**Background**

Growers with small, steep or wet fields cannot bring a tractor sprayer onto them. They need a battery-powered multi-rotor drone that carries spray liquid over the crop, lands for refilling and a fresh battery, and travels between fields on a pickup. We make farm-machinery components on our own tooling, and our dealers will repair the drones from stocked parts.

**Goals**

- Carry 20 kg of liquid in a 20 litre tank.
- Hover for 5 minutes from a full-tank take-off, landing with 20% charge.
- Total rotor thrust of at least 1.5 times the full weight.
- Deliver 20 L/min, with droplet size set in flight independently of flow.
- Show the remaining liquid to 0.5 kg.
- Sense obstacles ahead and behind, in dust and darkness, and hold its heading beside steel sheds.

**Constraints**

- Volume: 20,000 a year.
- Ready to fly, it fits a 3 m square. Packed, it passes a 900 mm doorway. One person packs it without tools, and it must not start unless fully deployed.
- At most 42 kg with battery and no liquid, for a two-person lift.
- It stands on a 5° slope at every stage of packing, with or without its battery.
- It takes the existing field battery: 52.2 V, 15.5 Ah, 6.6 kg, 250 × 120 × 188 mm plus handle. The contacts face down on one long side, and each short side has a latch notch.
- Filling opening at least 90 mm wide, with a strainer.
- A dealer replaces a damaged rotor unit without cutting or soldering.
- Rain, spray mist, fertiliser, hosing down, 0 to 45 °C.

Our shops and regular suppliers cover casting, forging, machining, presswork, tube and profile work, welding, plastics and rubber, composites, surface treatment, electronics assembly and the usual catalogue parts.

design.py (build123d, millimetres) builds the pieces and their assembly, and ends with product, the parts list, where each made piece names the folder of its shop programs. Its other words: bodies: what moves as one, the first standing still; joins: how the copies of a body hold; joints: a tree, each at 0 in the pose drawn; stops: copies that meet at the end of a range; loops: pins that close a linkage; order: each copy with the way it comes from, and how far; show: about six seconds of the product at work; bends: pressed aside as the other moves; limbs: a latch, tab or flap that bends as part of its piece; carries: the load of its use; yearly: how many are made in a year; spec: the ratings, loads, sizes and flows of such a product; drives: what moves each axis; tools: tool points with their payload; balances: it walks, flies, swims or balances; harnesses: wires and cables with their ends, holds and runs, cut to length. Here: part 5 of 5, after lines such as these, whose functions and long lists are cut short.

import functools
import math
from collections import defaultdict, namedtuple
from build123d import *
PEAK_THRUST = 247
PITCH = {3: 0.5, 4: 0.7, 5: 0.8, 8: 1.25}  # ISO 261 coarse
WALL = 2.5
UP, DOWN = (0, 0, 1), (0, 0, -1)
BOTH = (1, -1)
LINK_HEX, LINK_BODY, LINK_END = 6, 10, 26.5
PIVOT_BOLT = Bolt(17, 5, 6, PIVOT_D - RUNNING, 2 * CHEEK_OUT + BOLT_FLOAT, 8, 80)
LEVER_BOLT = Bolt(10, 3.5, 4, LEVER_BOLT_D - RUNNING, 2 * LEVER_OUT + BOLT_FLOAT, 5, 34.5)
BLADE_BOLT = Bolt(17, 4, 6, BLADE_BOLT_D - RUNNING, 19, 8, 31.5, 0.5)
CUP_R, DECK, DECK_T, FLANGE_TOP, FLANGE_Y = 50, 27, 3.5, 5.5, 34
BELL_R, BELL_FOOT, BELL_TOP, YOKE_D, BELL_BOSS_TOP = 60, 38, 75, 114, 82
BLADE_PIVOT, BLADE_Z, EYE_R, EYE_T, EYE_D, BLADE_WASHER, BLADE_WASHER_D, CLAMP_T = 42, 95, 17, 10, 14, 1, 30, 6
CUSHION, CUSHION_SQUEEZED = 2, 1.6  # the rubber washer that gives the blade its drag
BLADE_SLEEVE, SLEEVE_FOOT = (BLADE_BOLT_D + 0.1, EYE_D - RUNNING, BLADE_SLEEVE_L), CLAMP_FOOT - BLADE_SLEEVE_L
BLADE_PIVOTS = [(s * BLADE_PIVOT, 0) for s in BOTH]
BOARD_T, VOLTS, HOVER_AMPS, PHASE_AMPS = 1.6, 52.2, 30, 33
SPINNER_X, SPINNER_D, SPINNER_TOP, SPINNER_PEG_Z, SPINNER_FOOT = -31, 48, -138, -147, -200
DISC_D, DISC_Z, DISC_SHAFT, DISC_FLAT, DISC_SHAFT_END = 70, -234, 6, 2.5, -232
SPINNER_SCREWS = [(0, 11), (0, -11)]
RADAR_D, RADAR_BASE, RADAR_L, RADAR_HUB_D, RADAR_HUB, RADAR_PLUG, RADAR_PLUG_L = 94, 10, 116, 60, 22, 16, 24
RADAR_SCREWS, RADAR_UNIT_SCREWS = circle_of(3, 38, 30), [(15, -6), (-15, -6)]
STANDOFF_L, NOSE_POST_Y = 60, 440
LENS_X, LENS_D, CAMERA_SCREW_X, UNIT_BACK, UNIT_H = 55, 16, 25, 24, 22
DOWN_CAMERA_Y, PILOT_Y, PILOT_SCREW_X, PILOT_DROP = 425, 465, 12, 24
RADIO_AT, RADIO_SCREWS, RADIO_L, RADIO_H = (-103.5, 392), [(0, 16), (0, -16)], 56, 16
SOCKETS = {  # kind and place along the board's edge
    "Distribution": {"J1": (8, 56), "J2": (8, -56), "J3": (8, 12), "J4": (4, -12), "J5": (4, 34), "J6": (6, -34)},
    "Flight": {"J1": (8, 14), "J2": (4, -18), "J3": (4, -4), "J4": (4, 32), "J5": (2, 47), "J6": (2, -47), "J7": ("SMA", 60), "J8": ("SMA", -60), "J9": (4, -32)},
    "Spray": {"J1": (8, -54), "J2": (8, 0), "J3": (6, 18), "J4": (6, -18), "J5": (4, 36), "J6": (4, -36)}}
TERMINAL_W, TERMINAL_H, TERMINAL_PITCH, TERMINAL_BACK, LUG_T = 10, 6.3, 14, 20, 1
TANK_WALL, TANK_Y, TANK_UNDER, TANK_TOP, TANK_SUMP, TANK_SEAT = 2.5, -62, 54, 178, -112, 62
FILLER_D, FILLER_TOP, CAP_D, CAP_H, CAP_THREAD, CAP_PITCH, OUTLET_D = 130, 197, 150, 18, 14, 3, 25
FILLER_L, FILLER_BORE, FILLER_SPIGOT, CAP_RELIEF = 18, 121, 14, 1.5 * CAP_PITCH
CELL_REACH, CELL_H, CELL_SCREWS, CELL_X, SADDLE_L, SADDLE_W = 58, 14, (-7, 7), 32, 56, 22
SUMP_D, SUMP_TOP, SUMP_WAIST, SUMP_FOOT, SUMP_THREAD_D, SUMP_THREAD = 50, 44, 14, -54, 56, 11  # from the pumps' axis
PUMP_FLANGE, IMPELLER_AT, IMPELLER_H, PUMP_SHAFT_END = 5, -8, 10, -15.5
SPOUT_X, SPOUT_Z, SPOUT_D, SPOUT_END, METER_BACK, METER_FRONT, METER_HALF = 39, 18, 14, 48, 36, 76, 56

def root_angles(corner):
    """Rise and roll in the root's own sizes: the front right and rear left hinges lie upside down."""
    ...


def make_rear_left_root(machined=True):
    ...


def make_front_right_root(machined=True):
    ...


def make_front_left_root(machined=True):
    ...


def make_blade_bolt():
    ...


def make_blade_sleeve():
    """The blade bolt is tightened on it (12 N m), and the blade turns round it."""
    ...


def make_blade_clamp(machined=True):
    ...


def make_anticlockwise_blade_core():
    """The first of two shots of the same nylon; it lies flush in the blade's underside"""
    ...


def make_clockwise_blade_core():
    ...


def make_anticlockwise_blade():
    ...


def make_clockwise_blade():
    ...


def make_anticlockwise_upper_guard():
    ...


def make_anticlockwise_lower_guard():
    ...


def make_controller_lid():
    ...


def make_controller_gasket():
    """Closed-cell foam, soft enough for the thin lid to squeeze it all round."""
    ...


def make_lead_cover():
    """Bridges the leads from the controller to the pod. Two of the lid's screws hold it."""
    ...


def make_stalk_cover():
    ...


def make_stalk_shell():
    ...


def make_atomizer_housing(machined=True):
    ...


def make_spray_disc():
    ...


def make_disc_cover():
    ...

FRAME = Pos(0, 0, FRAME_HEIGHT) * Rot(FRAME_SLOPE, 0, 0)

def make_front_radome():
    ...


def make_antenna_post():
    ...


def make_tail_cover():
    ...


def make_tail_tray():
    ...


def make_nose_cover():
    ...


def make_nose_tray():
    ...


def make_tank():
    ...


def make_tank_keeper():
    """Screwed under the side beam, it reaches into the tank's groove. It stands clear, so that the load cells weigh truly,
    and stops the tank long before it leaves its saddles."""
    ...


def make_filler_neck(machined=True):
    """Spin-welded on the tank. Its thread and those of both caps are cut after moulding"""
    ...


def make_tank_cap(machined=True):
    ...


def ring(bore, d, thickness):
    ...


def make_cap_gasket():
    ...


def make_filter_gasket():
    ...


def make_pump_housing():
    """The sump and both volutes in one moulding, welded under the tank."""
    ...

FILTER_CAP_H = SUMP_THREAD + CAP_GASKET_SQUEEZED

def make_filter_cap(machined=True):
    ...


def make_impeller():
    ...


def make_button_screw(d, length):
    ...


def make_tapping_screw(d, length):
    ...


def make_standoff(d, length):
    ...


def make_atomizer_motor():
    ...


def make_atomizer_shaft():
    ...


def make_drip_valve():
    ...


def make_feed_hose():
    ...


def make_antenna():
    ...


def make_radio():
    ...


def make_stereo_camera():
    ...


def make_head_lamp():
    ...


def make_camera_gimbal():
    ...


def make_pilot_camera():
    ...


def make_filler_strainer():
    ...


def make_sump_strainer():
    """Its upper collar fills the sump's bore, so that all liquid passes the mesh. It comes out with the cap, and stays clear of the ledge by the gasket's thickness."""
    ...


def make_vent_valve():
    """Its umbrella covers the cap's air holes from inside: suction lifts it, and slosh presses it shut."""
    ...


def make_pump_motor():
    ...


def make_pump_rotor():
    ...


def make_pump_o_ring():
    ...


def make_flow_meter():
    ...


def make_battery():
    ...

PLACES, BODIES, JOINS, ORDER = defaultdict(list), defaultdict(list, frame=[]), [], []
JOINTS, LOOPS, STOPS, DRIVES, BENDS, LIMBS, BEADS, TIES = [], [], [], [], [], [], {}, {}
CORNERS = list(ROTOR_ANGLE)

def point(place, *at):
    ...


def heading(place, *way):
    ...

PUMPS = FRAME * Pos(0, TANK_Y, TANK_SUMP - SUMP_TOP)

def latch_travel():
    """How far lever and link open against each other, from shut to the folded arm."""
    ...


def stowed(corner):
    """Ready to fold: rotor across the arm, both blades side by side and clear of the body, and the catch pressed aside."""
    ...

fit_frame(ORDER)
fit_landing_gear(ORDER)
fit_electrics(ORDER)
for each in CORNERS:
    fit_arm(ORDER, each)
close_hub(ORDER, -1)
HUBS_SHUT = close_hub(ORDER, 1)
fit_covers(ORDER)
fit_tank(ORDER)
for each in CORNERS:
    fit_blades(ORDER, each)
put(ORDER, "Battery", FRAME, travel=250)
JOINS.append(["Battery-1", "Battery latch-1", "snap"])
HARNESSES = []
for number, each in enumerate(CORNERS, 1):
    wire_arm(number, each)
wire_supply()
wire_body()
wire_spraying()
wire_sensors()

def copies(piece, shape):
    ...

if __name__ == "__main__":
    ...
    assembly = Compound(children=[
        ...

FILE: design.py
        *copies("Atomizer motor", make_atomizer_motor()),  # Atomizer motor
        *copies("Atomizer shaft", make_atomizer_shaft()),  # Atomizer shaft
        *copies("Atomizer housing", make_atomizer_housing()),  # Atomizer housing
        *copies("Spray disc", make_spray_disc()),  # Spray disc
        *copies("Disc cover", make_disc_cover()),  # Disc cover
        *copies("Stalk shell", make_stalk_shell()),  # Stalk shell
        *copies("Drip valve", make_drip_valve()),  # Drip valve
        *copies("Stalk cover", make_stalk_cover()),  # Stalk cover
        *copies("Tapping screw 3.5x16", make_tapping_screw(3.5, 16)),  # Tapping screw 3.5x16
        *copies("Feed hose", make_feed_hose()),  # Feed hose
        *copies("Controller gasket", make_controller_gasket()),  # Controller gasket
        *copies("Controller lid", make_controller_lid()),  # Controller lid
        *copies("Lead cover", make_lead_cover()),  # Lead cover
        *copies("Button screw M3x10", make_button_screw(3, 10)),  # Button screw M3x10
        *copies("Rear left root", make_rear_left_root()),  # Rear left root
        *copies("Anticlockwise upper guard", make_anticlockwise_upper_guard()),  # Anticlockwise upper guard
        *copies("Anticlockwise lower guard", make_anticlockwise_lower_guard()),  # Anticlockwise lower guard
        *copies("Front right root", make_front_right_root()),  # Front right root
        *copies("Front left root", make_front_left_root()),  # Front left root
        *copies("Tail tray", make_tail_tray()),  # Tail tray
        *copies("Tail cover", make_tail_cover()),  # Tail cover
        *copies("Nose tray", make_nose_tray()),  # Nose tray
        *copies("Camera gimbal", make_camera_gimbal()),  # Camera gimbal
        *copies("Pilot camera", make_pilot_camera()),  # Pilot camera
        *copies("Stereo camera", make_stereo_camera()),  # Stereo camera
        *copies("Head lamp", make_head_lamp()),  # Head lamp
        *copies("Radio", make_radio()),  # Radio
        *copies("Standoff M4x60", make_standoff(4, 60)),  # Standoff M4x60
        *copies("Nose cover", make_nose_cover()),  # Nose cover
        *copies("Front radome", make_front_radome()),  # Front radome
        *copies("Antenna", make_antenna()),  # Antenna
        *copies("Antenna post", make_antenna_post()),  # Antenna post
        *copies("Tank", make_tank()),  # Tank
        *copies("Filler neck", make_filler_neck()),  # Filler neck
        *copies("Pump housing", make_pump_housing()),  # Pump housing
        *copies("Pump motor", make_pump_motor()),  # Pump motor
        *copies("Pump rotor", make_pump_rotor()),  # Pump rotor
        *copies("Pump O ring", make_pump_o_ring()),  # Pump O ring
        *copies("Impeller", make_impeller()),  # Impeller
        *copies("Flow meter", make_flow_meter()),  # Flow meter
        *copies("Sump strainer", make_sump_strainer()),  # Sump strainer
        *copies("Filter gasket", make_filter_gasket()),  # Filter gasket
        *copies("Filter cap", make_filter_cap()),  # Filter cap
        *copies("Tank keeper", make_tank_keeper()),  # Tank keeper
        *copies("Filler strainer", make_filler_strainer()),  # Filler strainer
        *copies("Cap gasket", make_cap_gasket()),  # Cap gasket
        *copies("Tank cap", make_tank_cap()),  # Tank cap
        *copies("Vent valve", make_vent_valve()),  # Vent valve
        *copies("Blade washer", ring(EYE_D + 0.2, BLADE_WASHER_D, BLADE_WASHER)),  # Blade washer
        *copies("Blade cushion", ring(EYE_D + 2, BLADE_WASHER_D, CUSHION)),  # Blade cushion
        *copies("Blade sleeve", make_blade_sleeve()),  # Blade sleeve
        *copies("Clockwise blade", make_clockwise_blade()),  # Clockwise blade
        *copies("Clockwise blade core", make_clockwise_blade_core()),  # Clockwise blade core
        *copies("Blade clamp", make_blade_clamp()),  # Blade clamp
        *copies("Blade bolt", make_blade_bolt()),  # Blade bolt
        *copies("Anticlockwise blade", make_anticlockwise_blade()),  # Anticlockwise blade
        *copies("Anticlockwise blade core", make_anticlockwise_blade_core()),  # Anticlockwise blade core
        *copies("Battery", make_battery()),  # Battery
    ])


def made(material, finish, *names, **words):
    return {name: {"folder": name.lower().replace(" ", "_"), "material": material, "finish": finish, **words} for name in names}


def bought(name, material, finish, grams, **words):
    return {"bought": name, "material": material, "finish": finish, "grams": grams, **words}


def thread(male, d, start, end, pitch=None, **words):
    return {"male": male, "d": d, "pitch": pitch or PITCH[d], "from": list(start), "to": list(end), **words}


def bolt_thread(bolt):
    return [thread(True, bolt.thread, (0, 0, -bolt.length), (0, 0, -bolt.grip - bolt.cone - PITCH[bolt.thread]))]


def standoff(d, length, grams):
    threads = [thread(True, d, (0, 0, 0), (0, 0, -2 * d)), thread(False, d, (0, 0, length), (0, 0, length - 2 * d - 1))]
    return bought(f"male-female hexagon standoff M{d} x {length} + {2 * d}, aluminium", "aluminium", "aluminium", grams, threads=threads)


BLACK, CHARCOAL, GREY = "#1e2024 plastic", "#30353b plastic", "#85888f plastic"
MOTOR = "frameless outer-rotor brushless motor 10028, 59 rpm/V, 52 V, 4.6 kW peak"
ATOMIZER = "sealed brushless atomizer motor 36 mm with driver, 52 V 100 W, 6500 to 14000 rpm"
PUMP = "canned brushless pump motor with magnetic coupling and driver, 52 V 150 W, 9000 rpm"
RADAR = "rotating phased-array radar 24 GHz with its scan motor, 900 rpm, 12 V 9 W, CAN, M8 socket"
GIMBAL = "pilot camera on a tilt servo, video on coax, serial control, 12 V 3 W"
SPIN = {corner: -root_angles(corner)[2] for corner in CORNERS}
FLIGHT, FOLDED = 1440, ("front right", "rear right")  # one side is packed before the other, so that the aircraft stands on a slope
SPRAYING = {f"{corner} disc": 2 * FLIGHT for corner in CORNERS} | {"right pump": -1.5 * FLIGHT, "left pump": 1.5 * FLIGHT}
LOOKING = {"front scan": FLIGHT, "rear scan": FLIGHT, "camera tilt": -60}

product = {
    "name": "Crop-spraying quadcopter, 20 L",
    "yearly": 20000,
    "pieces": {
        **made("aluminium 6061-T6", "#3a3d42 paint", "Side beam", "End beam", "Middle beam"),
        **made("aluminium 6061-T6", "#33383c paint", "Leg hoop", "Crossbar"),
        **made("aluminium A380", "#2c3238 paint", "Hinge fork", *(f"{corner.capitalize()} root" for corner in CORNERS), "Latch lever", "Motor base", "Controller case"),
        **made("aluminium A380", "#3f4c4e paint", "Controller lid"),
        **made("aluminium A380", "aluminium", "Stator hub", "Module base"),
        **made("aluminium A380", "#a9aaa8 paint", "Motor bell", "Blade clamp"),
        **made("aluminium A380", "#d2d3d2 paint", "Rotor plate", threads=[thread(False, 8, (*at, SLEEVE_FOOT), (*at, BELL_TOP)) for at in BLADE_PIVOTS]),
        **made("stainless steel 420", "stainless steel", "Pivot bolt", threads=bolt_thread(PIVOT_BOLT)),
        **made("stainless steel 420", "stainless steel", "Lever bolt", threads=bolt_thread(LEVER_BOLT)),
        **made("stainless steel 304", "stainless steel", "Blade bolt", threads=bolt_thread(BLADE_BOLT)),
        **made("stainless steel 304", "stainless steel", "Blade sleeve"),
        **made("stainless steel 420", "stainless steel", "Latch link", threads=[thread(True, 4, (0, 0, s * LINK_END), (0, 0, s * 9), left=s < 0) for s in BOTH]),
        **made("stainless steel 420", "stainless steel", "Lever pin", threads=[thread(False, 4, (4, 0, 0), (-4, 0, 0))]),
        **made("stainless steel 420", "stainless steel", "Root pin", threads=[thread(False, 4, (4, 0, 0), (-4, 0, 0), left=True)]),
        **made("stainless steel 420", "stainless steel", "Motor shaft"),
        **made("aluminium 6061-T6", "aluminium", "Bearing spacer"),
        **made("PA6-GF30", "#8f939b plastic", "Clockwise blade", "Anticlockwise blade"),
        **made("PA6-GF30", "#8f939b plastic", "Clockwise blade core", "Anticlockwise blade core"),
        **made("PA6-GF30", BLACK, "Upper cradle", "Lower cradle", "Battery guide", "Tank saddle", "Tank keeper", "Atomizer neck", "Lead cover"),
        **made("PA6-GF30", CHARCOAL, "Leg mount", "Right tee half", "Left tee half", "Radar bracket", "Radar stay", "Stalk cover", "Stalk shell", "Atomizer housing", "Feed ring"),
        **made("PA6-GF30", BLACK, *(f"{module} hood" for module in SOCKETS)),
        **made("foam", "black rubber", "Controller gasket", *(f"{module} gasket" for module in SOCKETS)),
        **made("acetal (POM)", BLACK, "Spray disc", "Disc cover", "Battery latch"),
        **made("acetal (POM)", CHARCOAL, "Right catch collar", "Left catch collar"),
        **made("PPS-GF40", BLACK, "Impeller"),
        **made("foam", "#2a2b2f plastic", *(f"{hand} {half} guard" for hand in ("Clockwise", "Anticlockwise") for half in ("upper", "lower"))),
        **made("ASA", GREY, "Tail cover", "Tail tray", "Nose cover", "Nose tray"),
        **made("ASA", "#9aa3a3 plastic", "Front radome", "Rear radome", "Antenna post"),
        **made("ASA", CHARCOAL, "Radar base"),
        **made("PC", "clear", "Lamp lens"),
        **made("PVC", BLACK, "Cable duct"),
        **made("HDPE", "#e6eaea plastic", "Tank"),
        **made("HDPE", "#e6eaea plastic", "Filler neck", threads=[thread(True, FILLER_D, (0, 0, 0), (0, 0, -FILLER_L), CAP_PITCH)]),
        **made("PP", "#34363e plastic", "Tank cap", threads=[thread(False, FILLER_D, (0, 0, -CAP_THREAD), (0, 0, -CAP_RELIEF), CAP_PITCH)]),
        **made("HDPE", BLACK, "Pump housing", threads=[thread(True, SUMP_THREAD_D, (0, 0, SUMP_FOOT), (0, 0, SUMP_FOOT + SUMP_THREAD + 1), CAP_PITCH)]),
        **made("PP", BLACK, "Filter cap", threads=[thread(False, SUMP_THREAD_D, (0, 0, FILTER_CAP_H), (0, 0, CAP_RELIEF), CAP_PITCH)]),
        **made("rubber EPDM", "black rubber", "Foot", "Cradle bead", "Lead seal", "Cable seal", "Tube plug", "Arm wire seal", "Feed wire seal"),
        **made("rubber FKM", "black rubber", "Cap gasket", "Filter gasket"),
        **made("FR4", "green", "Controller board", "Distribution board", "Flight board", "Spray board"),
        "Arm tube": bought("roll-wrapped carbon fibre tube 42 x 38 x 538, drilled", "carbon fibre", "#30363d plastic", 210),  # cut and drilled by its supplier

        "Stator": bought(MOTOR, "copper on silicon steel", "copper", 900),
        "Magnet ring": bought(MOTOR, "steel", "steel", 330),
        "Bearing outer ring": {"bought": "BEARING 6902"},
        "Bearing inner ring": {"bought": "BEARING 6902"},
        "Circlip": bought("shaft circlip DIN 471 15 x 1, groove 14.3 x 1.1", "spring steel", "blackened steel", 0.7, flexible=True),
        "Pivot washer": bought("ptfe washer 10.2 x 20 x 1", "PTFE", "white plastic", 0.5),
        "Blade washer": bought("ptfe washer 14.2 x 30 x 1", "PTFE", "white plastic", 1.2),
        "Blade cushion": bought("rubber washer 16 x 30 x 2, 60 Shore A", "rubber EPDM", "black rubber", 1.2),
        "Wave washer": bought("wave spring washer for ball bearings 15.3 x 19.2 x 0.3, 2.3 free, 60 N at 1.5", "stainless steel 301", "stainless steel", 0.3, flexible=True),
        "Magnet": {"bought": "MAGNET 4x2"},
        "Arm sensor": bought("potted two-wire Hall switch 6 mm with ribbed push-in stem, on at 15 mT, off at 10 mT, 3 to 24 V, with lead", "PBT", BLACK, 2),
        "Thermal pad": bought("self-adhesive silicone thermal gap pad 48 x 38 x 4", "silicone", "#8fb4d0 plastic", 15),
        "Atomizer motor": bought(ATOMIZER, "aluminium", "aluminium", 125, threads=[thread(False, 3, (*at, SPINNER_FOOT), (*at, SPINNER_FOOT + 7)) for at in SPINNER_SCREWS]),
        "Atomizer shaft": bought(ATOMIZER, "stainless steel", "stainless steel", 11, threads=[thread(False, 3, (0, 0, DISC_SHAFT_END), (0, 0, DISC_SHAFT_END + 8))]),
        "Drip valve": bought("in-line diaphragm anti-drip valve, 0.3 bar, 8 mm push-in inlet", "PP", BLACK, 12),
        "Feed hose": bought("silicone hose 9 x 5", "silicone", "#cdb987 plastic", 5, flexible=True),
        "Pump motor": bought(PUMP, "PPS and aluminium", BLACK, 290),
        "Pump rotor": bought(PUMP, "PPS and ferrite", BLACK, 45, threads=[thread(False, 3, (0, 0, PUMP_SHAFT_END), (0, 0, PUMP_SHAFT_END + 7))]),
        "Pump O ring": {"bought": "ORING 48.5x2", "material": "rubber FKM"},
        "Flow meter": bought("two-channel electromagnetic flow meter, 12 L/min a channel, 12 V 1 W, four 8 mm push-in outlets", "PP", BLACK, 170),
        "Filler strainer": bought("tank basket strainer 110 mm, 40 mesh", "stainless steel 316", "stainless steel", 45),
        "Sump strainer": bought("filter element 32 x 70, 100 mesh", "stainless steel 316", "stainless steel", 14),
        "Vent valve": bought("umbrella vent valve 18 mm, opens at 0.2 kPa", "silicone", "black rubber", 0.4),
        "Load cell": bought("bending-beam load cell 100 kg, safe to 150 kg, 3.3 V bridge", "stainless steel", "stainless steel", 115,
                            threads=[thread(False, 4, (CELL_REACH, 0, CELL_H), (CELL_REACH, 0, 2))]),
        "Battery": bought("lithium battery pack 14S 52.2 V 15.5 Ah (809 Wh) with power switch, BMS protection, fuse and thermistor", "PC case", "#4a4f52 plastic", 6600),
        "Battery socket": bought("floating blade battery socket 60 V 200 A with data contacts and leads", "PBT", BLACK, 120),
        "Radar unit": bought(RADAR, "aluminium", "aluminium", 160,
                             threads=[thread(False, 4, (*at, WALL - RADAR_HUB), (*at, WALL - RADAR_HUB + 8)) for at in RADAR_UNIT_SCREWS]
                             + [thread(False, 8, (0, RADAR_PLUG, -RADAR_HUB - 2), (0, RADAR_PLUG, -RADAR_HUB + 6), 1)]),
        "Radar array": bought(RADAR, "aluminium and FR4", "aluminium", 110),
        "Radar plug": bought("moulded M8 plug, 4 pins", "TPU and brass", BLACK, 6, threads=[thread(True, 8, (0, 0, 0), (0, 0, -7), 1)]),
        "Antenna": bought("active RTK helix antenna 24 x 35, 3.3 V, with coax lead", "PC", BLACK, 20),
        "Stereo camera": bought("sealed stereo camera with depth processor, base 110 mm, serial obstacle data, 12 V 2 W", "aluminium", BLACK, 85, threads=[
            thread(False, 4, (s * CAMERA_SCREW_X, *start), (s * CAMERA_SCREW_X, *end)) for s in BOTH
            for start, end in (((0, -4), (0, -12)), ((-UNIT_H / 2, -UNIT_BACK), (8 - UNIT_H / 2, -UNIT_BACK)))]),
        "Head lamp": bought("sealed twin LED lamp 12 V 3 W", "aluminium", "chrome", 40, threads=[thread(False, 4, (0, -UNIT_H / 2, -UNIT_BACK), (0, 8 - UNIT_H / 2, -UNIT_BACK))]),
        "Camera gimbal": bought(GIMBAL, "PA6", BLACK, 35, threads=[thread(False, 4, (s * PILOT_SCREW_X, 0, 0), (s * PILOT_SCREW_X, 0, -7)) for s in BOTH]),
        "Pilot camera": bought(GIMBAL, "aluminium", CHARCOAL, 30),
        "Jam nut": {"bought": "ISO4032 M4", "material": "stainless steel 304", "finish": "stainless steel"},
        "Tie mount": bought("screw-down cable tie saddle 16 x 10 x 7, for M4", "PA6", BLACK, 0.7),
        "Power terminal": bought("solder-in screw terminal M4, 10 x 10 x 6.3, 85 A", "brass", "tin", 5, threads=[thread(False, 4, (0, 0, TERMINAL_H), (0, 0, 0))]),
        "Breather": bought("self-adhesive ePTFE vent membrane 14 x 8 x 0.3, IP67, 2 L/min at 70 mbar", "PTFE", "white plastic", 0.1),
        "Inertial unit": bought("solder-in inertial unit 18 x 18 x 13, gyroscopes and accelerometers on a rubber-hung mass, SPI, 3.3 V", "aluminium", "aluminium", 12),
        "Radio": bought("sealed video and control radio 2.4 and 5.8 GHz with encoder and two antennas, 20 Mbit/s, 12 V 8 W", "aluminium", BLACK, 70,
                        threads=[thread(False, 4, (*at, 0), (*at, 8)) for at in RADIO_SCREWS]),
        "Standoff M4x60": standoff(4, STANDOFF_L, 7),
        **{name: {"bought": f"{standard} {name.split()[-1]}", "material": "stainless steel 304", "finish": "stainless steel"} for name in PLACES
           for kind, standard in (("Screw", "ISO4762"), ("Button screw", "ISO7380"), ("Tapping screw", "TAPPING"), ("Lock nut", "ISO10511"), ("Washer", "ISO7089")) if name.startswith(kind)},
    },
    "bodies": BODIES,
    "joins": JOINS,
    "joints": JOINTS,
    "loops": LOOPS,
    "stops": STOPS,
    "bends": BENDS,
    "limbs": LIMBS,
    "drives": DRIVES,
    "tools": [{"on": "Tank-1", "at": point(FRAME, 0, -98, 70), "payload_kg": 20}],
    "carries": [{"on": ["Tank-1"], "newtons": 200}],
    "balances": True,
    "harnesses": HARNESSES,
    "order": ORDER,
    "show": [
        {"move": {f"{corner} rotor": FLIGHT * SPIN[corner] for corner in CORNERS} | SPRAYING | LOOKING, "seconds": 4, "steady": True},
        {"move": {joint: angle + FLIGHT * SPIN[corner] * joint.endswith("rotor") for corner in FOLDED for joint, angle in stowed(corner).items()}, "seconds": 0.8},
        *({"move": {f"{corner} fold": latch_travel()}, "seconds": 0.6} for corner in FOLDED),
    ],
    "spec": {"grams": 33000, "volts": VOLTS,
             "loads": [{"on": "Motor base-1", "newtons": PEAK_THRUST, "way": heading(PLACES["Motor base"][0], *UP), "at": point(PLACES["Motor base"][0], 0, 0, DECK)}],
             "flows": [{"of": "water", "in": point(FRAME, 0, TANK_Y, TANK_SUMP + 8), "out": point(PUMPS, SPOUT_X, METER_FRONT + 3, SPOUT_Z), "bore": 3}]},
}
